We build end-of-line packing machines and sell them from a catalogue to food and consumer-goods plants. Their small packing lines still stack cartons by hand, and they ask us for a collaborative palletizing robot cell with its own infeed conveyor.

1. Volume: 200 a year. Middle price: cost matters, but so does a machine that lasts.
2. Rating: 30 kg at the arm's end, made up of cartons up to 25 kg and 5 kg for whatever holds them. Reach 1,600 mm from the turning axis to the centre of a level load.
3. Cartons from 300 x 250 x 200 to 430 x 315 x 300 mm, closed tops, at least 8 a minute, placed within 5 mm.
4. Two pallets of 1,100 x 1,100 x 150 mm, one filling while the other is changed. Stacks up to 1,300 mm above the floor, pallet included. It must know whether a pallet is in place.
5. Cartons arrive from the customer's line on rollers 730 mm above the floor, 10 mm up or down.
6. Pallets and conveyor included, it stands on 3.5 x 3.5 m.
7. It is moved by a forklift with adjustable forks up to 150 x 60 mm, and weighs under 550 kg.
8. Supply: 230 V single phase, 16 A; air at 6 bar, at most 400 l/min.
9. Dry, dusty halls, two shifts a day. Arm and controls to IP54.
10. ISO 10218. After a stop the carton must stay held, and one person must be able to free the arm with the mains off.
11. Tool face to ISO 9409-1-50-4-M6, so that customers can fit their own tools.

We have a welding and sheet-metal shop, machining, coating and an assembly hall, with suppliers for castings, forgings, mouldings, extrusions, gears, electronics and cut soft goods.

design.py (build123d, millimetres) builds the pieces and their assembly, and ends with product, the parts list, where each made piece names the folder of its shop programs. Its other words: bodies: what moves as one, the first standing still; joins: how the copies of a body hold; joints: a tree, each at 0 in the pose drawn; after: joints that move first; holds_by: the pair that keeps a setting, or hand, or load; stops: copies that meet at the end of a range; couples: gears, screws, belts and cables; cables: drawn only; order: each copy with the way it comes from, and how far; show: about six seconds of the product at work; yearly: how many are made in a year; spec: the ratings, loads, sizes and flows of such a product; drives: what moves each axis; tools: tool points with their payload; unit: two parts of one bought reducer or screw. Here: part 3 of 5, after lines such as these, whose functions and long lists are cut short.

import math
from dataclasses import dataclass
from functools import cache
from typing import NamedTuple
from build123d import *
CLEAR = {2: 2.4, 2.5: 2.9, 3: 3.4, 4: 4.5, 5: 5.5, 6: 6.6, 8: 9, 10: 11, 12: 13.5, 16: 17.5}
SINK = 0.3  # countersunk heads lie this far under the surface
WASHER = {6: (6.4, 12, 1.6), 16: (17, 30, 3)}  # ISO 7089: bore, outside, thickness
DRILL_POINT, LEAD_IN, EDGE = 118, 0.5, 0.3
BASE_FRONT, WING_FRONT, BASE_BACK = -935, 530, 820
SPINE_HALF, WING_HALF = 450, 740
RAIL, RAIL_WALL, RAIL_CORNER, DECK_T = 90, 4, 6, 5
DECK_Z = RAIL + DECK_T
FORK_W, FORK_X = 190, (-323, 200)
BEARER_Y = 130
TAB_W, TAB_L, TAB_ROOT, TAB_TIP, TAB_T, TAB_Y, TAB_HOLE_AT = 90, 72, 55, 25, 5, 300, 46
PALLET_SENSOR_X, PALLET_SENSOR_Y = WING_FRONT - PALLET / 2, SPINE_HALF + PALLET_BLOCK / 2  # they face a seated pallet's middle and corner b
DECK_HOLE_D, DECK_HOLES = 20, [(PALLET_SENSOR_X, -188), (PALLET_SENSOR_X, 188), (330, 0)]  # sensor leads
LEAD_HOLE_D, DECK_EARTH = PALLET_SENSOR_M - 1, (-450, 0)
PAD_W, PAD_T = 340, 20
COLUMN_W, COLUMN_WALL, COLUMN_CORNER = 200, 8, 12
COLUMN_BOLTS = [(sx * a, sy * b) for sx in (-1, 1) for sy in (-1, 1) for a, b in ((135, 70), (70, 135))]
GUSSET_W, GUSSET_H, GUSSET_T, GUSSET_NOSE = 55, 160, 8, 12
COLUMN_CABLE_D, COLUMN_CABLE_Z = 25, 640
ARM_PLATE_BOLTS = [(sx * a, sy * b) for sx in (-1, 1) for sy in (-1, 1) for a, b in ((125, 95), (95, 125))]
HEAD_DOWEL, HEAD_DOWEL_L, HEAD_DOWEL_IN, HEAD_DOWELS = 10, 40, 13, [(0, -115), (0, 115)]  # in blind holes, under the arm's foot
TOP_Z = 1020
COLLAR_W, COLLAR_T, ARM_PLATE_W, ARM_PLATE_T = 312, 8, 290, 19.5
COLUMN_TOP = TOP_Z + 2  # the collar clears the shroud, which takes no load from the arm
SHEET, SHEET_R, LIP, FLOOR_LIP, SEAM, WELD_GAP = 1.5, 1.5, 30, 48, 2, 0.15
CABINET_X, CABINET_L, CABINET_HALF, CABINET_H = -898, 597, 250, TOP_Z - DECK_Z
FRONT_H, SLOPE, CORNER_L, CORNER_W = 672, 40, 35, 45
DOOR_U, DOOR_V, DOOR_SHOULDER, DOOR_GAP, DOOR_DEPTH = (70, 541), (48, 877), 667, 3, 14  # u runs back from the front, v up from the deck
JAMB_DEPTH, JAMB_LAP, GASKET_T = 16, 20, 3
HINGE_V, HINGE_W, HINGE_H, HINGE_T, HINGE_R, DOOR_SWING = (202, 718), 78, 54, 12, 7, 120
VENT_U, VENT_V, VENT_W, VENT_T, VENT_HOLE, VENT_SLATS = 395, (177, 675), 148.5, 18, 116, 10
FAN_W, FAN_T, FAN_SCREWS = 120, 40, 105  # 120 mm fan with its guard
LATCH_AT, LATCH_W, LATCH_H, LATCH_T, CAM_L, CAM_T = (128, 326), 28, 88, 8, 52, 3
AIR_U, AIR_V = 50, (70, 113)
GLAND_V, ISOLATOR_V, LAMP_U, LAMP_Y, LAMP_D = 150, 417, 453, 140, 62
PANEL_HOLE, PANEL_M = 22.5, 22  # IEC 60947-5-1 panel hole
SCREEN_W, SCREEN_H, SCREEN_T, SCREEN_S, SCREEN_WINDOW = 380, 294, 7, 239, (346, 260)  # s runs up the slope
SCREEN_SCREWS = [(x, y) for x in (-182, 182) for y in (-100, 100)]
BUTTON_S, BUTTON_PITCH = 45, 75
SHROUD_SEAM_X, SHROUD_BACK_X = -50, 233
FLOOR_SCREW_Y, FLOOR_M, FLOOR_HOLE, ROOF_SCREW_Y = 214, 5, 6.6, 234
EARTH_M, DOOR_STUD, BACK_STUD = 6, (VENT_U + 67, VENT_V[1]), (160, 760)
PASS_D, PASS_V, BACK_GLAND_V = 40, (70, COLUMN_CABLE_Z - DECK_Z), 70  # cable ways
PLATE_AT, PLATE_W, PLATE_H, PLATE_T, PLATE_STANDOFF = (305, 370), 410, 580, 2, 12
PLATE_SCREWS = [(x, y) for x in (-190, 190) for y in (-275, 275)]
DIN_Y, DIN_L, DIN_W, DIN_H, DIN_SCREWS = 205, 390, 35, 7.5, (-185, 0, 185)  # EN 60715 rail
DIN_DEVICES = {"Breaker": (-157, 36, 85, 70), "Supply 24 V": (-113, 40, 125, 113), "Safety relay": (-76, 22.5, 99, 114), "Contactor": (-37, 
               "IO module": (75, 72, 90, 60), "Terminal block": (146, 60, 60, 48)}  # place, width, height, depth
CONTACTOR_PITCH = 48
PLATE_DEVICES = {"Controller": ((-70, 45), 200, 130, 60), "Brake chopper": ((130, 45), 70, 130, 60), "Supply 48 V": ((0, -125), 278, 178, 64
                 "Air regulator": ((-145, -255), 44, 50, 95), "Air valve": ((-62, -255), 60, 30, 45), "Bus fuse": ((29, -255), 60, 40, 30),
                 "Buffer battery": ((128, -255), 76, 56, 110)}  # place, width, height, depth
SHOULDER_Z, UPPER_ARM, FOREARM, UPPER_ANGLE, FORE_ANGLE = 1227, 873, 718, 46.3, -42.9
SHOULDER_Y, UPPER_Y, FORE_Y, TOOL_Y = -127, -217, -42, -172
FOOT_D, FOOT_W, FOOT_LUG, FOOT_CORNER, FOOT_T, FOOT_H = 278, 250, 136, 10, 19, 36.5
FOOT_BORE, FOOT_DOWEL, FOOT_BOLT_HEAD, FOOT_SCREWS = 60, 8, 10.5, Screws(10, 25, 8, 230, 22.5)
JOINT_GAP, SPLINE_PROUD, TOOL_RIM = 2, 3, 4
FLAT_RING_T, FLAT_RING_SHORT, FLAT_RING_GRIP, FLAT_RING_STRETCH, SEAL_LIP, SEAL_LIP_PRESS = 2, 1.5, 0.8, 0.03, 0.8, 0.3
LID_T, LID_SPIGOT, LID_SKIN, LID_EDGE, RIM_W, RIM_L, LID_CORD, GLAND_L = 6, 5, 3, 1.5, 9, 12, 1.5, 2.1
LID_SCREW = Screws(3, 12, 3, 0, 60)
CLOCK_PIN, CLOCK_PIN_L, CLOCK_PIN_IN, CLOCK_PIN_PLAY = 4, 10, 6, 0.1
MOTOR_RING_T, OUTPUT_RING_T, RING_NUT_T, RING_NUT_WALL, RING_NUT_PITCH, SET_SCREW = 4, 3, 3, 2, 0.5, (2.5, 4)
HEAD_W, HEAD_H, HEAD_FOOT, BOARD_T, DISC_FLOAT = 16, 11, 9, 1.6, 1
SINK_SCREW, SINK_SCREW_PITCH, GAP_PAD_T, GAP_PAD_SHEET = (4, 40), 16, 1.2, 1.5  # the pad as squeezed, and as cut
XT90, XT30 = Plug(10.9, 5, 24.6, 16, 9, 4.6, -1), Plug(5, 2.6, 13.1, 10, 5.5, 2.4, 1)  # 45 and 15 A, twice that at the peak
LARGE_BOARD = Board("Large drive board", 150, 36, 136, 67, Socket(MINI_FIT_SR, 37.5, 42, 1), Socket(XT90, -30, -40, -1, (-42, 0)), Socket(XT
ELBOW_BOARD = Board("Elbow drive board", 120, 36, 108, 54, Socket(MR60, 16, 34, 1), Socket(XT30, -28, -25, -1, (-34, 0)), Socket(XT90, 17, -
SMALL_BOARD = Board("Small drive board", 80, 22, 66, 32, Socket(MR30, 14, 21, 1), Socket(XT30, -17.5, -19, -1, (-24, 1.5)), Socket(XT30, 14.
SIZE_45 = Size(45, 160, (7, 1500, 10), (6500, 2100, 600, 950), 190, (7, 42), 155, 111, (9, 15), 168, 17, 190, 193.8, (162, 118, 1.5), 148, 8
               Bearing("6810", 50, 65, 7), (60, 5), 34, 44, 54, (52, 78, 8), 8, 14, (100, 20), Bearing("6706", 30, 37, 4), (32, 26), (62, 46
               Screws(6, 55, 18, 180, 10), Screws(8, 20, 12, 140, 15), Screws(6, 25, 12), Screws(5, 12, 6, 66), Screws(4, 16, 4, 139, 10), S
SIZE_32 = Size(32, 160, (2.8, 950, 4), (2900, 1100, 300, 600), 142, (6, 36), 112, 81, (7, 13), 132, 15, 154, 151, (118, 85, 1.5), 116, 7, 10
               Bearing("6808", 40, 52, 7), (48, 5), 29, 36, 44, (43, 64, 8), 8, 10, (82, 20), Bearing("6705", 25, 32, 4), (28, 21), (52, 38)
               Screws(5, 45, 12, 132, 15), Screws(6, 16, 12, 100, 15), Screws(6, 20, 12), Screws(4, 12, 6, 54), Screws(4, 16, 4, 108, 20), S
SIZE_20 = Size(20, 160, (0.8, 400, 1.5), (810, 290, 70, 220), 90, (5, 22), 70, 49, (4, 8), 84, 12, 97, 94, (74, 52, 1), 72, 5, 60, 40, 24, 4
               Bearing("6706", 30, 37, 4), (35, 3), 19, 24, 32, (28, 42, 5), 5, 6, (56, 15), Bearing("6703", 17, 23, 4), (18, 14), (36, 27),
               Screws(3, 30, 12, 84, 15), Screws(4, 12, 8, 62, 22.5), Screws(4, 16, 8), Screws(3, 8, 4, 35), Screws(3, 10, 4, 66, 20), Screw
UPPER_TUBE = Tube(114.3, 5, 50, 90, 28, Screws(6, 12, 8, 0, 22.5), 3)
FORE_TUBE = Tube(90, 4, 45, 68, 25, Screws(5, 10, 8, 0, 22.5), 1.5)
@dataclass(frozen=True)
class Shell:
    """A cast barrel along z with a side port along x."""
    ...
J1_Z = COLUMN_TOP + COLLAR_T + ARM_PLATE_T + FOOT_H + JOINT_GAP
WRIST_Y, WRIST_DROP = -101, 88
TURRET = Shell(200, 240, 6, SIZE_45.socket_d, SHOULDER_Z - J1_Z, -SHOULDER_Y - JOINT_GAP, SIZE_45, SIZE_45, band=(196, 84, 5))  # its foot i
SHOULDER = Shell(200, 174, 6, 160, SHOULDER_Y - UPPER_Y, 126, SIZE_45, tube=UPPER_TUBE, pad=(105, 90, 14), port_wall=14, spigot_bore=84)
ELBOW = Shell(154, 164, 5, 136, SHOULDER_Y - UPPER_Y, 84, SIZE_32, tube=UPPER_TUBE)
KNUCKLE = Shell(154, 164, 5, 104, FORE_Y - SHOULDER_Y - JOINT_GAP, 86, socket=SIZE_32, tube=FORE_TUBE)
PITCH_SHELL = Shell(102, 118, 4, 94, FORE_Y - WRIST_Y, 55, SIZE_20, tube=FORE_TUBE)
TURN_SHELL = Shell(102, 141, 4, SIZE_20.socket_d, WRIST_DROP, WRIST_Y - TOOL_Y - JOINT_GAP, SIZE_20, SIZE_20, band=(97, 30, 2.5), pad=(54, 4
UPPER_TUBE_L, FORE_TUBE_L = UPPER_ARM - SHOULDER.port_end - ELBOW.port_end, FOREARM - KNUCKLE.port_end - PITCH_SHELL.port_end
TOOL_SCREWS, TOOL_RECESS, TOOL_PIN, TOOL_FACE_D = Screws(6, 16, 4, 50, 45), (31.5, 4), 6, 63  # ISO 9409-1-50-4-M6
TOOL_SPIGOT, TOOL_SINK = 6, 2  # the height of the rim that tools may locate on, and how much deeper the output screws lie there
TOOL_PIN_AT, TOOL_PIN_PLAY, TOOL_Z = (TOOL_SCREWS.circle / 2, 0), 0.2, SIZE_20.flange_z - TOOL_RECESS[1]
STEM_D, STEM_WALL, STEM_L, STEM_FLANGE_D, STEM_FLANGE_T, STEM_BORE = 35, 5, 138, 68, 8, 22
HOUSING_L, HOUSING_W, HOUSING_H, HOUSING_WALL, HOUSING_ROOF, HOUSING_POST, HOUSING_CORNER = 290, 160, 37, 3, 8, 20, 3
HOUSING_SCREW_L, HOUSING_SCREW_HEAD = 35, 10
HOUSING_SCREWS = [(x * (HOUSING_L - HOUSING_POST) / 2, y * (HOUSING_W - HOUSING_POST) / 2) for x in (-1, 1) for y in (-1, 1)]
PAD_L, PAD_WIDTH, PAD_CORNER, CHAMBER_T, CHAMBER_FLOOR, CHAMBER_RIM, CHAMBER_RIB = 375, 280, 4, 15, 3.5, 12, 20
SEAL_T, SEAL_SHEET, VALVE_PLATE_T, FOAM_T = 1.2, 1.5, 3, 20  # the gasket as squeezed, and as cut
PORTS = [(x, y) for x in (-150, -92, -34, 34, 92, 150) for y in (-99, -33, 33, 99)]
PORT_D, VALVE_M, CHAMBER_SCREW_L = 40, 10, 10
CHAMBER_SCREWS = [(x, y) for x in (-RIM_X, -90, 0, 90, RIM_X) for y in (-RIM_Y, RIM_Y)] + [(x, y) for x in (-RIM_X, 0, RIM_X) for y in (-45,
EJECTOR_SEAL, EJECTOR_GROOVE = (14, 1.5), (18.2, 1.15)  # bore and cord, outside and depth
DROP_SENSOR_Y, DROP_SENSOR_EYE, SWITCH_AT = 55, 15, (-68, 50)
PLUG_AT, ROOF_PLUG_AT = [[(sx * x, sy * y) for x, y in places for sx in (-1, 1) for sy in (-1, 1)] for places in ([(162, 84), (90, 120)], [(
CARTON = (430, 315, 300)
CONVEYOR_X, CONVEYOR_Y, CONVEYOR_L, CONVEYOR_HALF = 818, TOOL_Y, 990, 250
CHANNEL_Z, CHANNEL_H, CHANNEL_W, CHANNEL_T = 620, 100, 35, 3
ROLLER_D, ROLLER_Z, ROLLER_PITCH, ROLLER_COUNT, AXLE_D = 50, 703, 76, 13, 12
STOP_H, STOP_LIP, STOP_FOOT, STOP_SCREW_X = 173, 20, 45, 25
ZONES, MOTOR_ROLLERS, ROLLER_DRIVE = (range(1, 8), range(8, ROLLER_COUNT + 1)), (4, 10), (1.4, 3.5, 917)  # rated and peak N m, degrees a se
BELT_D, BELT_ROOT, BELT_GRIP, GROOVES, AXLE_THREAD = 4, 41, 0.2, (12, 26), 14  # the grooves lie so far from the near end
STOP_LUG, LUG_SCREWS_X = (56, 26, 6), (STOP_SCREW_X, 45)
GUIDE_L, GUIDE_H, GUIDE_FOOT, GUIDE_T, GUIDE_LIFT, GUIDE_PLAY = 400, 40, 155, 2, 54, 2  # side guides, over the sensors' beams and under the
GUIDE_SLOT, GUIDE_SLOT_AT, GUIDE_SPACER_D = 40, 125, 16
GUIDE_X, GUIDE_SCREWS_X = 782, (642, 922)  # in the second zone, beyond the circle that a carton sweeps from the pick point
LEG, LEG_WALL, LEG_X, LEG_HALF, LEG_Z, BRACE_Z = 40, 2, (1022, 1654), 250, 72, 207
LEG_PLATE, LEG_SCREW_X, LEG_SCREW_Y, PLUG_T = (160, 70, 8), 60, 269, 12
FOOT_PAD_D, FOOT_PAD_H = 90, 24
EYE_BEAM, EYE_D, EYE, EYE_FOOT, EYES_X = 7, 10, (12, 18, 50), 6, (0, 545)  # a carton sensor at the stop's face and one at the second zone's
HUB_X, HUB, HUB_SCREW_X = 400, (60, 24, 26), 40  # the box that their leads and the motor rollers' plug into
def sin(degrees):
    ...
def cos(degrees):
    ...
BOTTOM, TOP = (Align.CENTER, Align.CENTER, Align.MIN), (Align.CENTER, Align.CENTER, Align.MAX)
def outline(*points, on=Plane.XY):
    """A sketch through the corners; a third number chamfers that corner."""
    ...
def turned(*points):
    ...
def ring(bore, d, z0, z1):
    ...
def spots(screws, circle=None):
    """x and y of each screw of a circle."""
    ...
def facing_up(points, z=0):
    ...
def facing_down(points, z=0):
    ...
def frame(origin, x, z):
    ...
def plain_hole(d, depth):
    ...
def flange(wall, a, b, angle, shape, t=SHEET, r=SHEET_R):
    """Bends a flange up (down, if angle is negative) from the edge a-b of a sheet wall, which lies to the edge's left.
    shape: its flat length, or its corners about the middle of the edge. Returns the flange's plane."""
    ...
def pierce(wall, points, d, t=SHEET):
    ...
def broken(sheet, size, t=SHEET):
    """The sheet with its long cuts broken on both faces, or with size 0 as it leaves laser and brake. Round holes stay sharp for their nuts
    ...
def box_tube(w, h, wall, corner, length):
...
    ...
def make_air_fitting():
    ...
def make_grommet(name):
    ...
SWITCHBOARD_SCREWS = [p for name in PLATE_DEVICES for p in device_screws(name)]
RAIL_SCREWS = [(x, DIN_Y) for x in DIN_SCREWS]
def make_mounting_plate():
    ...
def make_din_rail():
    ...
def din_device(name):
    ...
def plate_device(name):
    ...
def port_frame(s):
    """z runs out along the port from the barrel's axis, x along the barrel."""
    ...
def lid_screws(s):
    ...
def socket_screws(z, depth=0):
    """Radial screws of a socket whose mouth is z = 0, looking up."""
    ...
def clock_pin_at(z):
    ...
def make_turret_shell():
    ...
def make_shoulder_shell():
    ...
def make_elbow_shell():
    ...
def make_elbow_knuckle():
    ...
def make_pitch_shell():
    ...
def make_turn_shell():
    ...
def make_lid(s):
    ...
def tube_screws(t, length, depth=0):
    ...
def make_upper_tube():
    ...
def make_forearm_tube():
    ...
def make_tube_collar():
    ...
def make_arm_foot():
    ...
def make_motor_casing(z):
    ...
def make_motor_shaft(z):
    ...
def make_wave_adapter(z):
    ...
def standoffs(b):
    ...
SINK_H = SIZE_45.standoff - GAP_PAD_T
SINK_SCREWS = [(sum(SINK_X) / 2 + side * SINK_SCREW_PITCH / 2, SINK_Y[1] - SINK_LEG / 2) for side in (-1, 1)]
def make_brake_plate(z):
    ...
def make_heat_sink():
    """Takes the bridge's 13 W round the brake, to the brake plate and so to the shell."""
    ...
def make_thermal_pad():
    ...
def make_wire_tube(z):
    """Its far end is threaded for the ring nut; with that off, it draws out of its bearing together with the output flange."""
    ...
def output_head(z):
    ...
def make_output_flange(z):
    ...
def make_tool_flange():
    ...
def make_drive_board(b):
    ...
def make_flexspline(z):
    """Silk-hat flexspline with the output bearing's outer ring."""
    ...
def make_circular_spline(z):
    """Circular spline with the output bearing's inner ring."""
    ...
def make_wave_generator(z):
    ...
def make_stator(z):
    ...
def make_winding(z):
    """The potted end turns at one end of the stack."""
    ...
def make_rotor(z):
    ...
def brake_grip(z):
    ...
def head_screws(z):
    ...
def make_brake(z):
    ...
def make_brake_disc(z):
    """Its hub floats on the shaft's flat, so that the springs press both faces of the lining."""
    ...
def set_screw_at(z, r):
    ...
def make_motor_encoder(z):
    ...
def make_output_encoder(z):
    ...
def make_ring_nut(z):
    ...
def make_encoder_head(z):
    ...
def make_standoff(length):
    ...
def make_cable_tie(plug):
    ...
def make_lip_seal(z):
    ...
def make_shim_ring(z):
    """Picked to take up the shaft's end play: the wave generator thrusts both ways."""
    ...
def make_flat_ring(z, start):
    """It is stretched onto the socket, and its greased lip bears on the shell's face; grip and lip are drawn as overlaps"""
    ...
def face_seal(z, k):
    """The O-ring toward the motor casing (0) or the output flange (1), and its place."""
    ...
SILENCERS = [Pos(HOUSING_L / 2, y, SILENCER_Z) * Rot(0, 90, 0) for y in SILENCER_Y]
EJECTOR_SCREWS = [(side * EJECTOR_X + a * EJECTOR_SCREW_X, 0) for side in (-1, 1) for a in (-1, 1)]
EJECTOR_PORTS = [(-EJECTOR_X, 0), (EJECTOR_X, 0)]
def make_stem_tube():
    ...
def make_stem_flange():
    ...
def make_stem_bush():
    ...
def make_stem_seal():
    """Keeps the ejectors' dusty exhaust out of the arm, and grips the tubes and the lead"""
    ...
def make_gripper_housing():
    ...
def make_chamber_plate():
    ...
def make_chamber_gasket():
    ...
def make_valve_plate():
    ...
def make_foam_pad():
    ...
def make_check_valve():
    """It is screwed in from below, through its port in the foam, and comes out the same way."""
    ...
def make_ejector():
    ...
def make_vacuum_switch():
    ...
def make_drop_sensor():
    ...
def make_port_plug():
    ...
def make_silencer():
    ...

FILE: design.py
# ================================================================ conveyor
ROLLER_X = [(k - (ROLLER_COUNT - 1) / 2) * ROLLER_PITCH for k in range(ROLLER_COUNT)]
CONVEYOR_MIDDLE = CONVEYOR_X + CONVEYOR_L / 2
LEG_SCREWS_X = [x + a * LEG_SCREW_X for x in LEG_X for a in (-1, 1)]
LEG_L, LONG_BRACE_L, CROSS_BRACE_L = CHANNEL_Z - LEG_PLATE[2] - LEG_Z, LEG_X[1] - LEG_X[0] - LEG, 2 * LEG_HALF - LEG
STOP_HALF = CONVEYOR_HALF + CHANNEL_W
EYE_SCREWS, HUB_SCREWS = [(x, 0) for x in LUG_SCREWS_X], [(-HUB_SCREW_X, 0), (HUB_SCREW_X, 0)]
AXLE_HOLE, AXLE_HOLES = AXLE_D + 0.2, [(x, ROLLER_Z - CHANNEL_Z) for x in ROLLER_X]
BELTS = [(k, k + 1) for zone in ZONES for k in zone[:-1]]


def rail_flange(way, xs, top):
    """Places on the outside of a rail's upper or lower flange."""
    z = CHANNEL_T / 2 + way * (LEG_SCREW_Y - CONVEYOR_HALF + CHANNEL_T / 2)
    return [Pos(x, CHANNEL_H * top, z) * Rot(-90 if top else 90, 0, 0) for x in xs]


def rail_bolts(way):
    """The end stop's and the legs' from below, the stop lug's and the side guide's from above; the far rail (-1) has the box's and the second sensor's too."""
    below, above = [STOP_SCREW_X, *[x - CONVEYOR_X for x in LEG_SCREWS_X]], [*LUG_SCREWS_X, *GUIDE_SCREWS_X]
    if way < 0:
        below, above = below + [HUB_X + x for x, _ in HUB_SCREWS], above + [EYES_X[1] + x for x in LUG_SCREWS_X]
    return [at for xs, top in ((below, False), (above, True)) for at in rail_flange(way, [x - CONVEYOR_L / 2 for x in xs], top)]


def conveyor_rail(way):
    """A channel whose flanges are bent up (1) or down (-1) from its web; x runs against the cartons' travel."""
    half, bend = CONVEYOR_L / 2, 2 * CHANNEL_T
    with BuildPart() as rail:
        extrude(outline((-half, bend), (half, bend), (half, CHANNEL_H - bend), (-half, CHANNEL_H - bend)), CHANNEL_T)
        for edge in (((-half, bend), (half, bend)), ((half, CHANNEL_H - bend), (-half, CHANNEL_H - bend))):
            flange(Plane.XY, *edge, way * 90, CHANNEL_W + CHANNEL_T - bend, CHANNEL_T, CHANNEL_T)
        pierce(Plane.XY, AXLE_HOLES, AXLE_HOLE, CHANNEL_T)
        with Locations(rail_bolts(way)):
            plain_hole(CLEAR[6], CHANNEL_T + 1)
    return rail.part


def make_near_rail(edge=EDGE):
    return broken(conveyor_rail(1), edge, CHANNEL_T)


def make_far_rail(edge=EDGE):
    return broken(conveyor_rail(-1), edge, CHANNEL_T)


def make_end_stop(edge=EDGE):
    bend = 2 * CHANNEL_T
    with BuildPart() as stop:
        extrude(outline((-STOP_HALF, bend), (STOP_HALF, bend), (STOP_HALF, STOP_H - bend), (-STOP_HALF, STOP_H - bend)), CHANNEL_T)
        foot = flange(Plane.XY, (-STOP_HALF, bend), (STOP_HALF, bend), -90, STOP_FOOT - bend, CHANNEL_T, CHANNEL_T)
        pierce(foot, [(y, STOP_SCREW_X) for y in (-LEG_SCREW_Y, LEG_SCREW_Y)], CLEAR[6], CHANNEL_T)
        flange(Plane.XY, (STOP_HALF, STOP_H - bend), (-STOP_HALF, STOP_H - bend), 90, STOP_LIP - bend, CHANNEL_T, CHANNEL_T)
    return broken(stop.part, edge, CHANNEL_T)


def make_stop_lug():
    """Ties the end stop to a rail's upper flange, near where the cartons strike."""
    length, w, t = STOP_LUG
    with BuildPart() as lug:
        extrude(outline((-CHANNEL_T, -w / 2), (length, -w / 2, 4), (length, w / 2, 4), (-CHANNEL_T, w / 2)), t)
        pierce(Plane.XY, EYE_SCREWS, 6, t)  # M6
    return lug.part


def make_side_guide(edge=EDGE):
    """Its slots let it slide to the carton's width, and swivel a little toward a funnel."""
    half, bend = GUIDE_L / 2, 2 * GUIDE_T
    with BuildPart() as guide:
        extrude(outline((-half, bend), (half, bend), (half, GUIDE_H), (-half, GUIDE_H)), GUIDE_T)
        foot = flange(Plane.XY, (-half, bend), (half, bend), 90, GUIDE_FOOT - bend, GUIDE_T, GUIDE_T)
        with BuildSketch(foot), Locations((0, GUIDE_SLOT_AT - bend)), GridLocations(GUIDE_SCREWS_X[1] - GUIDE_SCREWS_X[0], 0, 2, 1):
            SlotCenterToCenter(GUIDE_SLOT, CLEAR[6], rotation=90)
        extrude(amount=GUIDE_T, mode=Mode.SUBTRACT)
    return broken(guide.part, edge, GUIDE_T)


def make_guide_spacer():
    return ring(CLEAR[6], GUIDE_SPACER_D, 0, GUIDE_LIFT)


def stand_tube(length):
    return box_tube(LEG, LEG, LEG_WALL, 2 * LEG_WALL, length)


def make_leg():
    return stand_tube(LEG_L)


def make_long_brace():
    return stand_tube(LONG_BRACE_L)


def make_cross_brace():
    return stand_tube(CROSS_BRACE_L)


def make_leg_plate():
    length, w, t = LEG_PLATE
    with BuildPart() as plate:
        with BuildSketch():
            with Locations((0, STOP_HALF - LEG_HALF - w / 2)):
                RectangleRounded(length, w, 3)
            with Locations((0, LEG_SCREW_Y - LEG_HALF)), GridLocations(2 * LEG_SCREW_X, 0, 2, 1):
                Circle(4, mode=Mode.SUBTRACT)
        extrude(amount=t)
    return plate.part


def make_leg_plug():
    return square_plate(LEG, PLUG_T, [(0, 0)], 12)  # M12


ROLLER_HALF = CONVEYOR_HALF - CHANNEL_T
GROOVE_Z = [4 - ROLLER_HALF + z for z in GROOVES]


def make_roller():
    half, bore, head = ROLLER_HALF - 4, AXLE_D + 0.1, GROOVE_Z[-1] + 10
    grooves = [(d, z + dz) for z in GROOVE_Z for d, dz in ((ROLLER_D, -3.5), (BELT_ROOT, -1.5), (BELT_ROOT, 1.5), (ROLLER_D, 3.5))]
    return turned((bore, -half), (ROLLER_D, -half, 2), *grooves, (ROLLER_D, half, 2), (bore, half), (bore, half - 14), (ROLLER_D - 3, half - 14), (ROLLER_D - 3, head), (bore, head))


def axle_end(play, proud):
    return [(AXLE_D, ROLLER_HALF - 3.9), (18, ROLLER_HALF - 3.9), (18, ROLLER_HALF - play), (AXLE_D, ROLLER_HALF - play), (AXLE_D, ROLLER_HALF + proud), (0, ROLLER_HALF + proud)]


def roller_axle(far_end):
    return turned(*far_end, *[(d, -z) for d, z in reversed(axle_end(0.1, 4))])


def make_roller_axle():
    return roller_axle(axle_end(0.1, 4))


def make_motor_axle():
    """Its threaded end is clamped to the far rail, which takes the motor's torque."""
    return roller_axle(axle_end(0, AXLE_THREAD))


def make_belt():
    with BuildPart() as belt:
        with BuildSketch(mode=Mode.PRIVATE) as loop:
            SlotCenterToCenter(ROLLER_PITCH, BELT_ROOT + BELT_D - 2 * BELT_GRIP)
        path = loop.sketch.wire()
        with BuildSketch(Plane(path @ 0, z_dir=path % 0)):
            Circle(BELT_D / 2)
        sweep(path=path)
    return belt.part


def make_foot_pad():
    return turned((0, 0), (FOOT_PAD_D, 0), (FOOT_PAD_D, 6), (FOOT_PAD_D * 0.8, 15), (FOOT_PAD_D * 0.4, FOOT_PAD_H - 1), (20, FOOT_PAD_H), (0, FOOT_PAD_H))


def make_foot_stem():
    return turned((0, FOOT_PAD_H), (16, FOOT_PAD_H), (16, FOOT_PAD_H + 8), (12, FOOT_PAD_H + 8), (12, LEG_Z + 30, 1), (0, LEG_Z + 30))


def make_carton_sensor():
    length, w, h = EYE
    with BuildPart() as eye:
        with Locations((EYE_BEAM, 0)):
            Box(length, w, h, align=BOTTOM)
            Box(LUG_SCREWS_X[1], w, EYE_FOOT, align=(Align.MIN, Align.CENTER, Align.MIN))
        with Locations((EYE_BEAM, -w / 2, h - 14)):
            Cylinder(EYE_D / 2, 2, rotation=(90, 0, 0))
        pierce(Plane.XY, EYE_SCREWS, CLEAR[6], EYE_FOOT)
    return eye.part


def make_conveyor_hub():
    with BuildPart() as hub:
        Box(*HUB, align=BOTTOM)
        Box(2 * HUB_SCREW_X + 14, HUB[1], EYE_FOOT, align=BOTTOM)
        pierce(Plane.XY, HUB_SCREWS, CLEAR[6], EYE_FOOT)
    return hub.part


# ================================================================ places
X, Y, Z = Vector(1, 0, 0), Vector(0, 1, 0), Vector(0, 0, 1)
FLIP = Rot(180, 0, 0)
SIDES = (-1, 1)

NEAR_WALL, FAR_WALL = frame((CABINET_X, SHEET - CABINET_HALF, DECK_Z), X, -Y), frame((CABINET_X, CABINET_HALF, DECK_Z), X, -Y)
DOOR_FACE = NEAR_WALL * Pos(0, 0, SHEET)
DESK_FACE = frame((CABINET_X, 0, DECK_Z + FRONT_H), -Y, (-sin(SLOPE), 0, cos(SLOPE)))
BACK_WALL = frame((CABINET_X + CABINET_L - SHEET, 0, DECK_Z), Y, X)
SWITCHBOARD = FAR_WALL * Pos(*PLATE_AT, PLATE_STANDOFF + PLATE_T)
BUTTONS = [DESK_FACE * Pos(k * BUTTON_PITCH, BUTTON_S) for k in range(-2, 3)]
LAMPS = [Pos(CABINET_X + LAMP_U, y, TOP_Z) for y in (LAMP_Y, -LAMP_Y)]
GLANDS = [*[frame((CABINET_X + CORNER_L / 2, side * (CABINET_HALF - CORNER_W / 2), DECK_Z + GLAND_V), Z, (-CORNER_W, side * CORNER_L, 0)) for side in SIDES],
          frame((SHROUD_BACK_X, 0, DECK_Z + BACK_GLAND_V), Z, X)]
ISOLATOR = frame((CABINET_X, 0, DECK_Z + ISOLATOR_V), -Y, -X)
AIR_FITTINGS = [DOOR_FACE * Pos(AIR_U, v) for v in AIR_V]
HINGES = [DOOR_FACE * Pos(DOOR_U[1], v, HINGE_R) for v in HINGE_V]
VENTS = [DOOR_FACE * Pos(VENT_U, v) for v in VENT_V]
LATCH = DOOR_FACE * Pos(*LATCH_AT)
BEHIND = Pos(0, 0, -SHEET) * FLIP
EARTH_STUDS = [BACK_WALL * Pos(*BACK_STUD, SHEET) * FLIP, DOOR_FACE * Pos(*DOOR_STUD) * FLIP]
PANEL_PARTS = [*BUTTONS, *LAMPS, LATCH]
WING_PLATE_X, TAB_X = WING_FRONT + WING_PLATE_L / 2, (WING_FRONT + BASE_BACK) / 2
RAIL_Y = SPINE_HALF - RAIL / 2
PALLET_SENSORS = [*[frame((PALLET_SENSOR_X, side * SPINE_HALF, RAIL / 2), X, Y * side) for side in SIDES], *[frame((WING_FRONT, side * PALLET_SENSOR_Y, RAIL / 2), Y, -X) for side in SIDES]]
RAIL_GROMMETS = [*[at * Pos(0, 0, -RAIL) * FLIP for at in PALLET_SENSORS[:2]],
                 *[frame((x + side * RAIL / 2, 0, RAIL / 2), Y, X * side) for x in (WING_FRONT + RAIL / 2, BASE_BACK - RAIL / 2) for side in SIDES]]
ARM_PLATE_Z = COLUMN_TOP + COLLAR_T
FOOT = Pos(0, 0, ARM_PLATE_Z + ARM_PLATE_T)

UP, FORE = Vector(cos(UPPER_ANGLE), 0, sin(UPPER_ANGLE)), Vector(cos(FORE_ANGLE), 0, sin(FORE_ANGLE))
SHOULDER_AT = Z * SHOULDER_Z
ELBOW_AT = SHOULDER_AT + UP * UPPER_ARM
WRIST_AT = ELBOW_AT + FORE * FOREARM
ELBOW_BENT, ELBOW_RANGE = UPPER_ANGLE - FORE_ANGLE, 160


class Drive(NamedTuple):
    name: str
    shell: Shell
    shell_copy: str
    origin: Vector
    inward: Vector  # from the output toward the lid
    port: Vector
    clock: Vector  # where the output flange's first radial screw points
    housing: str
    output: str
    axis: Vector
    range: tuple
    ratings: tuple  # rated and peak N m, degrees a second

    size = property(lambda d: d.shell.drive)
    at = property(lambda d: frame(d.origin, d.port, d.inward))
    out = property(lambda d: frame(d.origin, d.clock, d.inward))
    rotor = property(lambda d: d.name + " rotor")


# Rated and peak torques are within the reducers' limits for mean and repeated peak load. The speeds are for light loads: at its rated torque a motor gives 1500 W at about 80 degrees a second.
# The controller keeps a loaded pad within 25 degrees of level (57 N m at the wrist): upright, a full carton would ask 135, and would shear off the foam.
DRIVES = J1, J2, J3, J4, J5 = (
    Drive("base", TURRET, "Turret shell-1", Z * J1_Z, Z, -Y, X.rotate(Axis.Z, SIZE_45.output_screws.start), "turret", "station", Z, (-360, 360), (760, 1100, 120)),
    Drive("shoulder", SHOULDER, "Shoulder shell-1", SHOULDER_AT + Y * SHOULDER_Y, -Y, UP, Z, "upper arm", "turret", Y, (-360, 360), (760, 1100, 100)),  # the controller keeps the arm off the station
    Drive("elbow", ELBOW, "Elbow shell-1", ELBOW_AT + Y * SHOULDER_Y, -Y, -UP, FORE, "upper arm", "forearm", Y, (-ELBOW_RANGE - ELBOW_BENT, ELBOW_RANGE - ELBOW_BENT), (280, 480, 120)),
    Drive("wrist pitch", PITCH_SHELL, "Wrist pitch shell-1", WRIST_AT + Y * WRIST_Y, Y, -FORE, Z, "forearm", "wrist", Y, (-360, 360), (64, 120, 180)),
    Drive("tool turn", TURN_SHELL, "Tool turn shell-1", WRIST_AT + Y * TOOL_Y - Z * WRIST_DROP, Z, Y, X, "wrist", "tool", Z, (-360, 360), (64, 120, 180)))
KNUCKLE_AT = frame(ELBOW_AT + Y * (SHOULDER_Y + JOINT_GAP), FORE, Y)
SHELLS = [*[(d.shell, d.at) for d in DRIVES[:3]], (KNUCKLE, KNUCKLE_AT), *[(d.shell, d.at) for d in DRIVES[3:]]]
LIDS = [at * Pos(0, 0, s.length) for s, at in SHELLS]
UPPER_TUBE_AT = J2.at * port_frame(SHOULDER) * Pos(0, 0, SHOULDER.port_end)
FORE_TUBE_AT = KNUCKLE_AT * port_frame(KNUCKLE) * Pos(0, 0, KNUCKLE.port_end)
TOOL_FACE = J5.out * Pos(0, 0, TOOL_Z)
HOUSING_TOP = TOOL_FACE * Pos(0, 0, -STEM_L)
CHAMBER_TOP = HOUSING_TOP * Pos(0, 0, -HOUSING_H)
VALVE_TOP = CHAMBER_TOP * Pos(0, 0, -CHAMBER_T - SEAL_T)
PAD_FACE = VALVE_TOP * Pos(0, 0, -VALVE_PLATE_T - 2 * FOAM_T)

LEGS = [(x, CONVEYOR_Y + side * LEG_HALF) for side in SIDES for x in LEG_X]
LEG_SCREWS = [(x, CONVEYOR_Y + side * LEG_SCREW_Y) for side in SIDES for x in LEG_SCREWS_X]

STOP_SCREWS = [(CONVEYOR_X + STOP_SCREW_X, CONVEYOR_Y + side * LEG_SCREW_Y) for side in SIDES]
GUIDE_Z = CHANNEL_Z + CHANNEL_H + GUIDE_LIFT
GUIDES = [frame((CONVEYOR_X + GUIDE_X, CONVEYOR_Y + side * (CARTON[1] / 2 + GUIDE_PLAY), GUIDE_Z), X * -side, Y * side) for side in SIDES]
GUIDE_SCREWS = [(CONVEYOR_X + x, CONVEYOR_Y + side * LEG_SCREW_Y) for side in SIDES for x in GUIDE_SCREWS_X]
ROLLERS = [frame((CONVEYOR_MIDDLE + x, CONVEYOR_Y, ROLLER_Z), X, Y) for x in ROLLER_X]
FREE_ROLLERS = [k for k in range(1, ROLLER_COUNT + 1) if k not in MOTOR_ROLLERS]
EYES = [Pos(CONVEYOR_X + x, CONVEYOR_Y + LEG_SCREW_Y, CHANNEL_Z + CHANNEL_H) for x in EYES_X]
HUB_AT = Pos(CONVEYOR_X + HUB_X, CONVEYOR_Y + LEG_SCREW_Y, CHANNEL_Z + CHANNEL_T)


def placed(piece, places, base=Location()):
    return [base * at * piece for at in places]


def housed(z, piece, places=(Location(),)):
    """Copies in the housing of each drive of that size."""
    return [d.at * at * piece for d in DRIVES if d.size is z for at in places]


def driven(z, piece, places=(Location(),), drives=DRIVES):
    """Copies on the output of each drive of that size."""
    return [d.out * at * piece for d in drives if d.size is z for at in places]


def screwed(screws, z, facing=facing_up):
    return cap_screw(screws.m, screws.length), facing(spots(screws), z)


def shaft_bearings(z):
    return [Pos(0, 0, z.bulkhead - z.bearing.width), Pos(0, 0, z.plate_z)]


def tube_bearing(z):
    return [Pos(0, 0, z.shaft_end - z.tube_bearing.width)]


def windings(z):
    return make_winding(z), [Pos(0, 0, z.stack_z - z.end_turn), Pos(0, 0, z.stack_z + z.stack)]


def radial_screws(z):
    return driven(z, sunk_screw(z.radial_screws.m, z.radial_screws.length), [Pos(0, 0, -JOINT_GAP) * at for at in socket_screws(z, SINK)], DRIVES[:4])


def on_boards(b, places=(Location(),)):
    return [d.at * Pos(0, 0, d.size.board_z) * at for d in DRIVES if d.size.board is b for at in places]


def tied(plug):
    """The drives and sockets whose leads that size of tie holds."""
    return [(d, s) for d in DRIVES for s in (d.size.board.tube, d.size.board.port) if s.plug is plug]


def cable_ties(plug):
    return [d.at * Pos(*s.tie, d.size.board_z) * make_cable_tie(plug) for d, s in tied(plug)]


def rollers(numbers):
    return [ROLLERS[k - 1] for k in numbers]


def din_place(name, k=0):
    return SWITCHBOARD * Pos(DIN_DEVICES[name][0] + k * CONTACTOR_PITCH, DIN_Y)


def device_place(name):
    return SWITCHBOARD * Pos(*PLATE_DEVICES[name][0])


if __name__ == "__main__":
    assembly = Compound(children=[
        frame((BASE_FRONT + RAIL / 2, 0, RAIL / 2), -Y, Z) * make_front_rail(),  # Front rail-1
        *placed(make_long_rail(), [frame((BASE_FRONT + LONG_RAIL_L / 2, side * RAIL_Y, RAIL / 2), X, Z * -side) for side in SIDES]),  # Long rail
        *placed(make_middle_rail(), [frame((MIDDLE_X, side * RAIL_Y, RAIL / 2), X, Z * -side) for side in SIDES]),  # Middle rail
        *placed(make_short_rail(), [Pos(SHORT_X, side * y, RAIL / 2) for y in (RAIL_Y, BEARER_Y) for side in SIDES]),  # Short rail
        *placed(make_bearer(), [Pos(MIDDLE_X, side * BEARER_Y, RAIL / 2) for side in SIDES]),  # Bearer
        *placed(make_fork_pocket(), [frame((x, 0, RAIL / 2), Y, Z) for x in FORK_X]),  # Fork pocket
        frame((WING_FRONT + RAIL / 2, 0, RAIL / 2), -Y, Z) * make_wing_beam(),  # Wing beam-1
        frame((BASE_BACK - RAIL / 2, 0, RAIL / 2), Y, Z) * make_cross_beam(),  # Cross beam-1
        *placed(make_wing_plate(), [frame((WING_PLATE_X, side * WING_BEAM_L / 2, RAIL / 2), X, Y * side) for side in SIDES]),  # Wing plate
        Pos(0, 0, RAIL) * make_deck(),  # Deck-1
        *placed(make_anchor_tab(), [*[frame((BASE_FRONT, side * TAB_Y, 0), -X, Z) for side in SIDES], *[frame((TAB_X, side * WING_HALF, 0), Y * side, Z) for side in SIDES]]),  # Anchor tab
        *placed(make_pallet_sensor(), PALLET_SENSORS),  # Pallet sensor
        *placed(make_grommet("Rail grommet"), RAIL_GROMMETS),  # Rail grommet
        *placed(make_grommet("Deck grommet"), facing_up(DECK_HOLES, DECK_Z)),  # Deck grommet
        frame((-COLUMN_W / 2, 0, COLUMN_CABLE_Z), Z, -X) * make_grommet("Column grommet"),  # Column grommet-1
        Pos(0, 0, DECK_Z) * make_column_pad(),  # Column pad-1
        Pos(0, 0, DECK_Z + PAD_T) * make_column_foot(),  # Column foot-1
        frame((0, 0, COLUMN_Z + COLUMN_L / 2), Z, -X) * make_column_tube(),  # Column tube-1
        *placed(make_gusset(), [Rot(0, 0, 90 * k) * frame((COLUMN_W / 2, GUSSET_T / 2, COLUMN_Z), X, -Y) for k in range(4)]),  # Gusset
        Pos(0, 0, COLUMN_Z + COLUMN_L) * make_column_head(),  # Column head-1
        *placed(washer(16), facing_up(COLUMN_BOLTS, COLUMN_Z)),  # Column washer
        *placed(cap_screw(16, 40), facing_up(COLUMN_BOLTS, COLUMN_Z + WASHER[16][2])),  # Column bolt
        Pos(*HEAD_DOWELS[0], COLUMN_TOP - HEAD_DOWEL_IN) * dowel(HEAD_DOWEL, HEAD_DOWEL_L),  # Head dowel-1
        Pos(*HEAD_DOWELS[1], COLUMN_TOP - HEAD_DOWEL_IN) * Rot(0, 0, 90) * diamond_pin(HEAD_DOWEL, HEAD_DOWEL_L, HEAD_DOWEL_L - HEAD_DOWEL_IN),  # Head diamond pin-1
        Pos(0, 0, COLUMN_TOP) * make_collar_plate(),  # Collar plate-1
        Pos(0, 0, ARM_PLATE_Z) * make_arm_plate(),  # Arm plate-1
        *placed(cap_screw(12, 35), facing_up(ARM_PLATE_BOLTS, -ARM_BOLT_HEAD), FOOT),  # Arm plate bolt

        *placed(make_shroud_side(), [frame((SHROUD_SIDE_X, side * (CABINET_HALF - SHEET), DECK_Z), X * -side, Y * side) for side in SIDES]),  # Shroud side
        frame((SHROUD_BACK_X - SHEET, 0, DECK_Z + SHROUD_H / 2), Y, X) * make_shroud_back(),  # Shroud back-1
        Pos(0, 0, TOP_Z - SHEET) * make_shroud_roof(),  # Shroud roof-1
        *placed(clinch_nut(), facing_down(ROOF_SCREWS, TOP_Z - 2 * SHEET)),  # Clinch nut
        *placed(button_screw(5, 10), facing_up(ROOF_SCREWS, TOP_Z)),  # Roof screw
        *placed(button_screw(FLOOR_M, 8), facing_up(FLOOR_SCREWS, DECK_Z + SHEET)),  # Floor screw
        *placed(shoulder_screw(), facing_up(PEGS, DECK_Z)),  # Shoulder screw
        Pos(*DECK_EARTH, DECK_Z) * button_screw(FLOOR_M, 6),  # Earth screw-1
        NEAR_WALL * make_door_side(),  # Door side-1
        FAR_WALL * make_plain_side(),  # Plain side-1
        DESK_FACE * Pos(0, 0, -SHEET) * make_desk(),  # Desk-1
        BACK_WALL * make_cabinet_back(),  # Cabinet back-1
        *placed(make_grommet("Grommet"), [Pos(0, v, SHEET) for v in PASS_V], BACK_WALL),  # Grommet
        NEAR_WALL * Pos(0, 0, -JAMB_DEPTH) * make_door_jamb(),  # Door jamb-1
        DOOR_FACE * Pos(0, 0, -JAMB_DEPTH) * make_door_gasket(),  # Door gasket-1
        NEAR_WALL * make_door(),  # Door-1
        *placed(turned((0, 0), (EARTH_M, 0), (EARTH_M, 12, 0.6), (0, 12)), EARTH_STUDS),  # Earth stud
        *placed(Pos(0, 0, SHEET) * nut(EARTH_M, 10, 5.2), EARTH_STUDS),  # Earth nut
        *placed(hinge_leaf(1), HINGES),  # Hinge frame leaf
        *placed(hinge_leaf(-1), HINGES),  # Hinge door leaf
        *placed(sunk_screw(5, 16), facing_up(hinge_screws(1) + hinge_screws(-1), HINGE_T - SINK), DOOR_FACE),  # Hinge screw
        *placed(clinch_nut(), facing_down(hinge_screws(1) + hinge_screws(-1)), NEAR_WALL),  # Clinch nut
        *placed(make_vent(), VENTS),  # Vent grille
        *placed(make_filter_mat(), VENTS),  # Filter mat
        VENTS[0] * Pos(0, 0, -SHEET - FAN_T) * make_fan(),  # Fan-1
        *placed(cap_screw(4, 50), facing_down(vent_screws(VENT_V[0]), -FAN_T), NEAR_WALL),  # Fan screw
        *placed(button_screw(4, 10), facing_down(vent_screws(VENT_V[1])), NEAR_WALL),  # Vent screw
        LATCH * make_latch_body(),  # Latch body-1
        LATCH * make_latch_spindle(),  # Latch spindle-1
        LATCH * Pos(0, 0, -JAMB_DEPTH - SHEET - CAM_T) * make_latch_cam(),  # Latch cam-1
        LATCH * Pos(0, 0, -JAMB_DEPTH - SHEET - CAM_T) * FLIP * button_screw(5, 8),  # Cam screw-1
        DESK_FACE * Pos(0, SCREEN_S) * make_screen(),  # Touch screen-1
        DESK_FACE * Pos(0, SCREEN_S) * make_screen_glass(),  # Screen glass-1
        *placed(button_screw(4, 6), facing_down(SCREEN_SCREWS, -SHEET), DESK_FACE * Pos(0, SCREEN_S)),  # Screen screw
        BUTTONS[0] * make_stop_button(),  # Emergency stop button-1
        BUTTONS[1] * make_selector(),  # Mode selector-1
        *placed(make_push_button(), BUTTONS[2:]),  # Push button
        LAMPS[0] * make_lamp(),  # Red lamp-1
        LAMPS[1] * make_lamp(),  # Green lamp-1
        *placed(make_gland(), GLANDS),  # Cable gland
        *placed(BEHIND * nut(PANEL_M, 27, 5), PANEL_PARTS),  # Panel nut
        *placed(BEHIND * nut(PANEL_M, 27, 6), GLANDS),  # Gland nut
        ISOLATOR * make_isolator_plate(),  # Isolator plate-1
        ISOLATOR * make_isolator_handle(),  # Isolator handle-1
        ISOLATOR * Pos(0, 0, -SHEET) * make_isolator_switch(),  # Isolator switch-1
        *placed(make_air_fitting(), AIR_FITTINGS),  # Air fitting
        *placed(BEHIND * nut(12, 18, 6), AIR_FITTINGS),  # Air fitting nut
        *placed(clinch_standoff(), facing_up(PLATE_SCREWS, -PLATE_STANDOFF - PLATE_T), SWITCHBOARD),  # Plate standoff
        SWITCHBOARD * Pos(0, 0, -PLATE_T) * make_mounting_plate(),  # Mounting plate-1
        *placed(clinch_nut(4), facing_down(RAIL_SCREWS + SWITCHBOARD_SCREWS, -PLATE_T), SWITCHBOARD),  # Switchboard nut
        *placed(button_screw(6, 10), facing_up(PLATE_SCREWS), SWITCHBOARD),  # Mounting plate screw
        SWITCHBOARD * Pos(0, DIN_Y) * make_din_rail(),  # DIN rail-1
        *placed(button_screw(4, 8), facing_up(RAIL_SCREWS, 1) + facing_up(SWITCHBOARD_SCREWS, 2), SWITCHBOARD),  # Switchboard screw
        din_place("Breaker") * din_device("Breaker"),  # Breaker-1
        din_place("Supply 24 V") * din_device("Supply 24 V"),  # Supply 24 V-1
        din_place("Safety relay") * din_device("Safety relay"),  # Safety relay-1
        *placed(din_device("Contactor"), [din_place("Contactor", k) for k in range(2)]),  # Contactor
        din_place("IO module") * din_device("IO module"),  # IO module-1
        din_place("Terminal block") * din_device("Terminal block"),  # Terminal block-1
        device_place("Controller") * plate_device("Controller"),  # Controller-1
        device_place("Brake chopper") * plate_device("Brake chopper"),  # Brake chopper-1
        device_place("Supply 48 V") * plate_device("Supply 48 V"),  # Supply 48 V-1
        device_place("Air regulator") * plate_device("Air regulator"),  # Air regulator-1
        device_place("Air valve") * plate_device("Air valve"),  # Air valve-1
        device_place("Bus fuse") * plate_device("Bus fuse"),  # Bus fuse-1
        device_place("Buffer battery") * plate_device("Buffer battery"),  # Buffer battery-1

        FOOT * make_arm_foot(),  # Arm foot-1
        FOOT * Pos(*DOWELS[0], -14) * dowel(FOOT_DOWEL, 24),  # Foot dowel-1
        FOOT * Pos(*DOWELS[1], -14) * diamond_pin(FOOT_DOWEL, 24, 10),  # Foot diamond pin-1
        *placed(*screwed(FOOT_SCREWS, FOOT_T - FOOT_BOLT_HEAD), FOOT),  # Foot bolt
        J1.at * make_turret_shell(),  # Turret shell-1
        J2.at * make_shoulder_shell(),  # Shoulder shell-1
        J3.at * make_elbow_shell(),  # Elbow shell-1
        KNUCKLE_AT * make_elbow_knuckle(),  # Elbow knuckle-1
        J4.at * make_pitch_shell(),  # Wrist pitch shell-1
        J5.at * make_turn_shell(),  # Tool turn shell-1
        *placed(make_lid(SHOULDER), LIDS[:2]),  # Shoulder lid
        *placed(make_lid(ELBOW), LIDS[2:4]),  # Elbow lid
        *placed(make_lid(PITCH_SHELL), LIDS[4:]),  # Wrist lid
        *placed(Pos(0, 0, -GLAND_L / 2) * o_ring(SHOULDER.rim_d, LID_CORD), LIDS[:2]),  # Shoulder lid seal
        *placed(Pos(0, 0, -GLAND_L / 2) * o_ring(ELBOW.rim_d, LID_CORD), LIDS[2:4]),  # Elbow lid seal
        *placed(Pos(0, 0, -GLAND_L / 2) * o_ring(PITCH_SHELL.rim_d, LID_CORD), LIDS[4:]),  # Wrist lid seal
        *placed(sunk_screw(*LID_SCREW[:2]), [lid * at for lid, (s, _) in zip(LIDS, SHELLS) for at in facing_up(spots(lid_screws(s)), LID_T - SINK)]),  # Lid screw
        UPPER_TUBE_AT * make_upper_tube(),  # Upper arm tube-1
        UPPER_TUBE_AT * Pos(0, 0, UPPER_TUBE_L) * FLIP * make_tube_collar(),  # Tube collar-1
        *placed(sunk_screw(*UPPER_TUBE.screws[:2]), tube_screws(UPPER_TUBE, UPPER_TUBE_L, SINK), UPPER_TUBE_AT),  # Upper tube screw
        FORE_TUBE_AT * make_forearm_tube(),  # Forearm tube-1
        *placed(sunk_screw(*FORE_TUBE.screws[:2]), tube_screws(FORE_TUBE, FORE_TUBE_L, SINK), FORE_TUBE_AT),  # Forearm tube screw

        *housed(SIZE_45, make_motor_casing(SIZE_45)),  # Motor casing 45
        *housed(SIZE_45, make_lip_seal(SIZE_45)),  # Lip seal 45
        *housed(SIZE_45, make_stator(SIZE_45)),  # Stator 45
        *housed(SIZE_45, *windings(SIZE_45)),  # Winding 45
        *housed(SIZE_45, make_motor_shaft(SIZE_45)),  # Motor shaft 45
        *housed(SIZE_45, make_rotor(SIZE_45)),  # Rotor 45
        *housed(SIZE_45, inner_ring(SIZE_45.bearing), shaft_bearings(SIZE_45)),  # Shaft bearing inner ring 45
        *housed(SIZE_45, outer_ring(SIZE_45.bearing), shaft_bearings(SIZE_45)),  # Shaft bearing outer ring 45
        *housed(SIZE_45, make_shim_ring(SIZE_45)),  # Shim ring 45
        *housed(SIZE_45, make_brake_plate(SIZE_45)),  # Brake plate 45
        *housed(SIZE_45, *screwed(SIZE_45.plate_screws, SIZE_45.plate_end)),  # Brake plate screw 45
        *housed(SIZE_45, make_brake(SIZE_45)),  # Brake 45
        *housed(SIZE_45, make_brake_disc(SIZE_45)),  # Brake disc 45
        *housed(SIZE_45, *screwed(SIZE_45.brake_screws, SIZE_45.plate_end + brake_grip(SIZE_45))),  # Brake screw 45
        *housed(SIZE_45, make_wave_adapter(SIZE_45)),  # Wave adapter 45
        *housed(SIZE_45, make_wave_generator(SIZE_45)),  # Wave generator 45
        *housed(SIZE_45, *screwed(SIZE_45.wave_screws, SIZE_45.web[0], facing_down)),  # Wave generator screw 45
        *housed(SIZE_45, make_flexspline(SIZE_45)),  # Flexspline 45
        *housed(SIZE_45, *face_seal(SIZE_45, 0)),  # Reducer seal 45
        *housed(SIZE_45, *screwed(SIZE_45.ring_screws, SIZE_45.ring[0], facing_down)),  # Reducer screw 45
        *driven(SIZE_45, make_circular_spline(SIZE_45)),  # Circular spline 45
        *driven(SIZE_45, *face_seal(SIZE_45, 1)),  # Output seal 45
        *driven(SIZE_45, make_output_flange(SIZE_45)),  # Output flange 45
        *driven(SIZE_45, *screwed(SIZE_45.output_screws, SIZE_45.flange_z + output_head(SIZE_45), facing_down)),  # Output screw 45
        *driven(SIZE_45, make_wire_tube(SIZE_45)),  # Wire tube 45
        *driven(SIZE_45, inner_ring(SIZE_45.tube_bearing), tube_bearing(SIZE_45)),  # Tube bearing inner ring 45
        *housed(SIZE_45, outer_ring(SIZE_45.tube_bearing), tube_bearing(SIZE_45)),  # Tube bearing outer ring 45
        *housed(SIZE_45, make_motor_encoder(SIZE_45)),  # Motor encoder ring 45
        *driven(SIZE_45, make_output_encoder(SIZE_45)),  # Output encoder ring 45
        *driven(SIZE_45, make_ring_nut(SIZE_45)),  # Encoder nut 45
        *housed(SIZE_45, make_encoder_head(SIZE_45)),  # Encoder head 45
        *driven(SIZE_45, make_flat_ring(SIZE_45, SIZE_45.flange_z + FLAT_RING_SHORT)),  # Flat ring 45
        *radial_screws(SIZE_45),  # Socket screw 45

        *housed(SIZE_32, make_motor_casing(SIZE_32)),  # Motor casing 32
        *housed(SIZE_32, make_lip_seal(SIZE_32)),  # Lip seal 32
        *housed(SIZE_32, make_stator(SIZE_32)),  # Stator 32
        *housed(SIZE_32, *windings(SIZE_32)),  # Winding 32
        *housed(SIZE_32, make_motor_shaft(SIZE_32)),  # Motor shaft 32
        *housed(SIZE_32, make_rotor(SIZE_32)),  # Rotor 32
        *housed(SIZE_32, inner_ring(SIZE_32.bearing), shaft_bearings(SIZE_32)),  # Shaft bearing inner ring 32
        *housed(SIZE_32, outer_ring(SIZE_32.bearing), shaft_bearings(SIZE_32)),  # Shaft bearing outer ring 32
        *housed(SIZE_32, make_shim_ring(SIZE_32)),  # Shim ring 32
        *housed(SIZE_32, make_brake_plate(SIZE_32)),  # Brake plate 32
        *housed(SIZE_32, *screwed(SIZE_32.plate_screws, SIZE_32.plate_end)),  # Brake plate screw 32
        *housed(SIZE_32, make_brake(SIZE_32)),  # Brake 32
        *housed(SIZE_32, make_brake_disc(SIZE_32)),  # Brake disc 32
        *housed(SIZE_32, *screwed(SIZE_32.brake_screws, SIZE_32.plate_end + brake_grip(SIZE_32))),  # Brake screw 32
        *housed(SIZE_32, make_wave_adapter(SIZE_32)),  # Wave adapter 32
        *housed(SIZE_32, make_wave_generator(SIZE_32)),  # Wave generator 32
        *housed(SIZE_32, *screwed(SIZE_32.wave_screws, SIZE_32.web[0], facing_down)),  # Wave generator screw 32
        *housed(SIZE_32, make_flexspline(SIZE_32)),  # Flexspline 32
        *housed(SIZE_32, *face_seal(SIZE_32, 0)),  # Reducer seal 32
        *housed(SIZE_32, *screwed(SIZE_32.ring_screws, SIZE_32.ring[0], facing_down)),  # Reducer screw 32
        *driven(SIZE_32, make_circular_spline(SIZE_32)),  # Circular spline 32
        *driven(SIZE_32, *face_seal(SIZE_32, 1)),  # Output seal 32
        *driven(SIZE_32, make_output_flange(SIZE_32)),  # Output flange 32
        *driven(SIZE_32, *screwed(SIZE_32.output_screws, SIZE_32.flange_z + output_head(SIZE_32), facing_down)),  # Output screw 32
        *driven(SIZE_32, make_wire_tube(SIZE_32)),  # Wire tube 32
        *driven(SIZE_32, inner_ring(SIZE_32.tube_bearing), tube_bearing(SIZE_32)),  # Tube bearing inner ring 32
        *housed(SIZE_32, outer_ring(SIZE_32.tube_bearing), tube_bearing(SIZE_32)),  # Tube bearing outer ring 32
        *housed(SIZE_32, make_motor_encoder(SIZE_32)),  # Motor encoder ring 32
        *driven(SIZE_32, make_output_encoder(SIZE_32)),  # Output encoder ring 32
        *driven(SIZE_32, make_ring_nut(SIZE_32)),  # Encoder nut 32
        *housed(SIZE_32, make_encoder_head(SIZE_32)),  # Encoder head 32
        *driven(SIZE_32, make_flat_ring(SIZE_32, SIZE_32.flange_z + FLAT_RING_SHORT)),  # Flat ring 32
        *radial_screws(SIZE_32),  # Socket screw 32

        *housed(SIZE_20, make_motor_casing(SIZE_20)),  # Motor casing 20
        *housed(SIZE_20, make_lip_seal(SIZE_20)),  # Lip seal 20
        *housed(SIZE_20, make_stator(SIZE_20)),  # Stator 20
        *housed(SIZE_20, *windings(SIZE_20)),  # Winding 20
        *housed(SIZE_20, make_motor_shaft(SIZE_20)),  # Motor shaft 20
        *housed(SIZE_20, make_rotor(SIZE_20)),  # Rotor 20
        *housed(SIZE_20, inner_ring(SIZE_20.bearing), shaft_bearings(SIZE_20)),  # Shaft bearing inner ring 20
        *housed(SIZE_20, outer_ring(SIZE_20.bearing), shaft_bearings(SIZE_20)),  # Shaft bearing outer ring 20
        *housed(SIZE_20, make_shim_ring(SIZE_20)),  # Shim ring 20
        *housed(SIZE_20, make_brake_plate(SIZE_20)),  # Brake plate 20
        *housed(SIZE_20, *screwed(SIZE_20.plate_screws, SIZE_20.plate_end)),  # Brake plate screw 20
        *housed(SIZE_20, make_brake(SIZE_20)),  # Brake 20
        *housed(SIZE_20, make_brake_disc(SIZE_20)),  # Brake disc 20
        *housed(SIZE_20, *screwed(SIZE_20.brake_screws, SIZE_20.plate_end + brake_grip(SIZE_20))),  # Brake screw 20
        *housed(SIZE_20, make_wave_adapter(SIZE_20)),  # Wave adapter 20
        *housed(SIZE_20, make_wave_generator(SIZE_20)),  # Wave generator 20
        *housed(SIZE_20, *screwed(SIZE_20.wave_screws, SIZE_20.web[0], facing_down)),  # Wave generator screw 20
        *housed(SIZE_20, make_flexspline(SIZE_20)),  # Flexspline 20
        *housed(SIZE_20, *face_seal(SIZE_20, 0)),  # Reducer seal 20
        *housed(SIZE_20, *screwed(SIZE_20.ring_screws, SIZE_20.ring[0], facing_down)),  # Reducer screw 20
        *driven(SIZE_20, make_circular_spline(SIZE_20)),  # Circular spline 20
        *driven(SIZE_20, *face_seal(SIZE_20, 1)),  # Output seal 20
        *driven(SIZE_20, make_output_flange(SIZE_20), drives=[J4]),  # Output flange 20
        *driven(SIZE_20, *screwed(SIZE_20.output_screws, SIZE_20.flange_z + output_head(SIZE_20), facing_down), drives=[J4]),  # Output screw 20
        *driven(SIZE_20, *screwed(SIZE_20.output_screws, SIZE_20.flange_z + output_head(SIZE_20) + TOOL_SINK, facing_down), drives=[J5]),  # Output screw 20
        *driven(SIZE_20, make_wire_tube(SIZE_20)),  # Wire tube 20
        *driven(SIZE_20, inner_ring(SIZE_20.tube_bearing), tube_bearing(SIZE_20)),  # Tube bearing inner ring 20
        *housed(SIZE_20, outer_ring(SIZE_20.tube_bearing), tube_bearing(SIZE_20)),  # Tube bearing outer ring 20
        *housed(SIZE_20, make_motor_encoder(SIZE_20)),  # Motor encoder ring 20
        *driven(SIZE_20, make_output_encoder(SIZE_20)),  # Output encoder ring 20
        *driven(SIZE_20, make_ring_nut(SIZE_20)),  # Encoder nut 20
        *housed(SIZE_20, make_encoder_head(SIZE_20)),  # Encoder head 20
        *driven(SIZE_20, make_flat_ring(SIZE_20, SIZE_20.flange_z + FLAT_RING_SHORT), drives=[J4]),  # Flat ring 20
        *radial_screws(SIZE_20),  # Socket screw 20

        *placed(cap_screw(2, 8), [d.at * at for d in DRIVES for at in facing_up(head_screws(d.size), d.size.brake_end + 5)]),  # Encoder head screw
        *placed(set_screw(*SET_SCREW), [d.at * set_screw_at(d.size, d.size.flat_at + SET_SCREW[1]) for d in DRIVES]),  # Encoder set screw
        *placed(dowel(CLOCK_PIN, CLOCK_PIN_L), [d.out * Pos(*clock_pin_at(d.size), d.size.flange_z + CLOCK_PIN_IN - CLOCK_PIN_L) for d in DRIVES[:4]]),  # Clocking pin
        *placed(make_standoff(SIZE_45.standoff), [d.at * at for d in DRIVES[:3] for at in facing_up(standoffs(d.size.board), d.size.plate_end)]),  # Long standoff
        *placed(make_standoff(SIZE_20.standoff), [d.at * at for d in DRIVES[3:] for at in facing_up(standoffs(d.size.board), d.size.plate_end)]),  # Short standoff
        *housed(SIZE_45, make_heat_sink(), [Pos(0, 0, SIZE_45.plate_end)]),  # Heat sink
        *housed(SIZE_45, sunk_screw(*SINK_SCREW), facing_up(SINK_SCREWS, SIZE_45.plate_end + SINK_H - SINK)),  # Heat sink screw
        *placed(make_thermal_pad(), on_boards(LARGE_BOARD, [Pos(0, 0, -GAP_PAD_T / 2)])),  # Thermal pad
        *placed(make_drive_board(LARGE_BOARD), on_boards(LARGE_BOARD)),  # Large drive board
        *placed(make_drive_board(ELBOW_BOARD), on_boards(ELBOW_BOARD)),  # Elbow drive board
        *placed(make_drive_board(SMALL_BOARD), on_boards(SMALL_BOARD)),  # Small drive board
        *placed(cap_screw(3, 8), [d.at * at for d in DRIVES for at in facing_up(standoffs(d.size.board), d.size.board_z + BOARD_T)]),  # Board screw
        *cable_ties(XT90),  # Large cable tie
        *cable_ties(XT30),  # Small cable tie

        J5.out * make_tool_flange(),  # Tool flange-1
        J5.out * make_flat_ring(SIZE_20, -JOINT_GAP - TOOL_RIM),  # Tool flange seal-1

        TOOL_FACE * Pos(*TOOL_PIN_AT, -STEM_FLANGE_T) * dowel(TOOL_PIN, 16),  # Tool pin-1
        *placed(make_stem_flange(), [TOOL_FACE * FLIP, HOUSING_TOP]),  # Stem flange
        TOOL_FACE * FLIP * make_stem_bush(),  # Stem bush-1
        HOUSING_TOP * make_stem_seal(),  # Stem seal-1
        HOUSING_TOP * Pos(0, 0, STEM_FLANGE_T) * make_stem_tube(),  # Stem tube-1
        *placed(*screwed(TOOL_SCREWS, STEM_FLANGE_T), TOOL_FACE * FLIP),  # Stem screw
        *placed(*screwed(TOOL_SCREWS, STEM_FLANGE_T), HOUSING_TOP),  # Stem screw
        CHAMBER_TOP * make_gripper_housing(),  # Gripper housing-1
        *placed(cap_screw(6, HOUSING_SCREW_L), facing_up(HOUSING_SCREWS, -HOUSING_SCREW_HEAD), HOUSING_TOP),  # Housing screw
        *placed(make_silencer(), SILENCERS, CHAMBER_TOP),  # Silencer
        VALVE_TOP * Pos(0, 0, SEAL_T) * make_chamber_plate(),  # Chamber plate-1
        *placed(make_ejector(), facing_up(EJECTOR_PORTS), CHAMBER_TOP),  # Ejector
        *placed(o_ring(*EJECTOR_SEAL), facing_up(EJECTOR_PORTS, EJECTOR_GROOVE[1] / 2), CHAMBER_TOP),  # Ejector seal
        *placed(cap_screw(4, 10), facing_up(EJECTOR_SCREWS, 4), CHAMBER_TOP),  # Ejector screw
        CHAMBER_TOP * Pos(*SWITCH_AT) * make_vacuum_switch(),  # Vacuum switch-1
        CHAMBER_TOP * Pos(0, DROP_SENSOR_Y) * make_drop_sensor(),  # Drop sensor-1
        *placed(make_port_plug(), facing_up(PLUG_AT), CHAMBER_TOP),  # Port plug
        *placed(make_port_plug(), facing_up(ROOF_PLUG_AT), HOUSING_TOP),  # Port plug
        VALVE_TOP * Pos(0, 0, (SEAL_T - SEAL_SHEET) / 2) * make_chamber_gasket(),  # Chamber gasket-1
        VALVE_TOP * Pos(0, 0, -VALVE_PLATE_T) * make_valve_plate(),  # Valve plate-1
        *placed(make_check_valve(), facing_down(PORTS, -VALVE_PLATE_T), VALVE_TOP),  # Check valve
        *placed(sunk_screw(4, CHAMBER_SCREW_L), facing_down(CHAMBER_SCREWS, SINK - VALVE_PLATE_T), VALVE_TOP),  # Chamber screw
        *placed(make_foam_pad(), [Pos(0, 0, FOAM_T), Location()], PAD_FACE),  # Foam suction pad
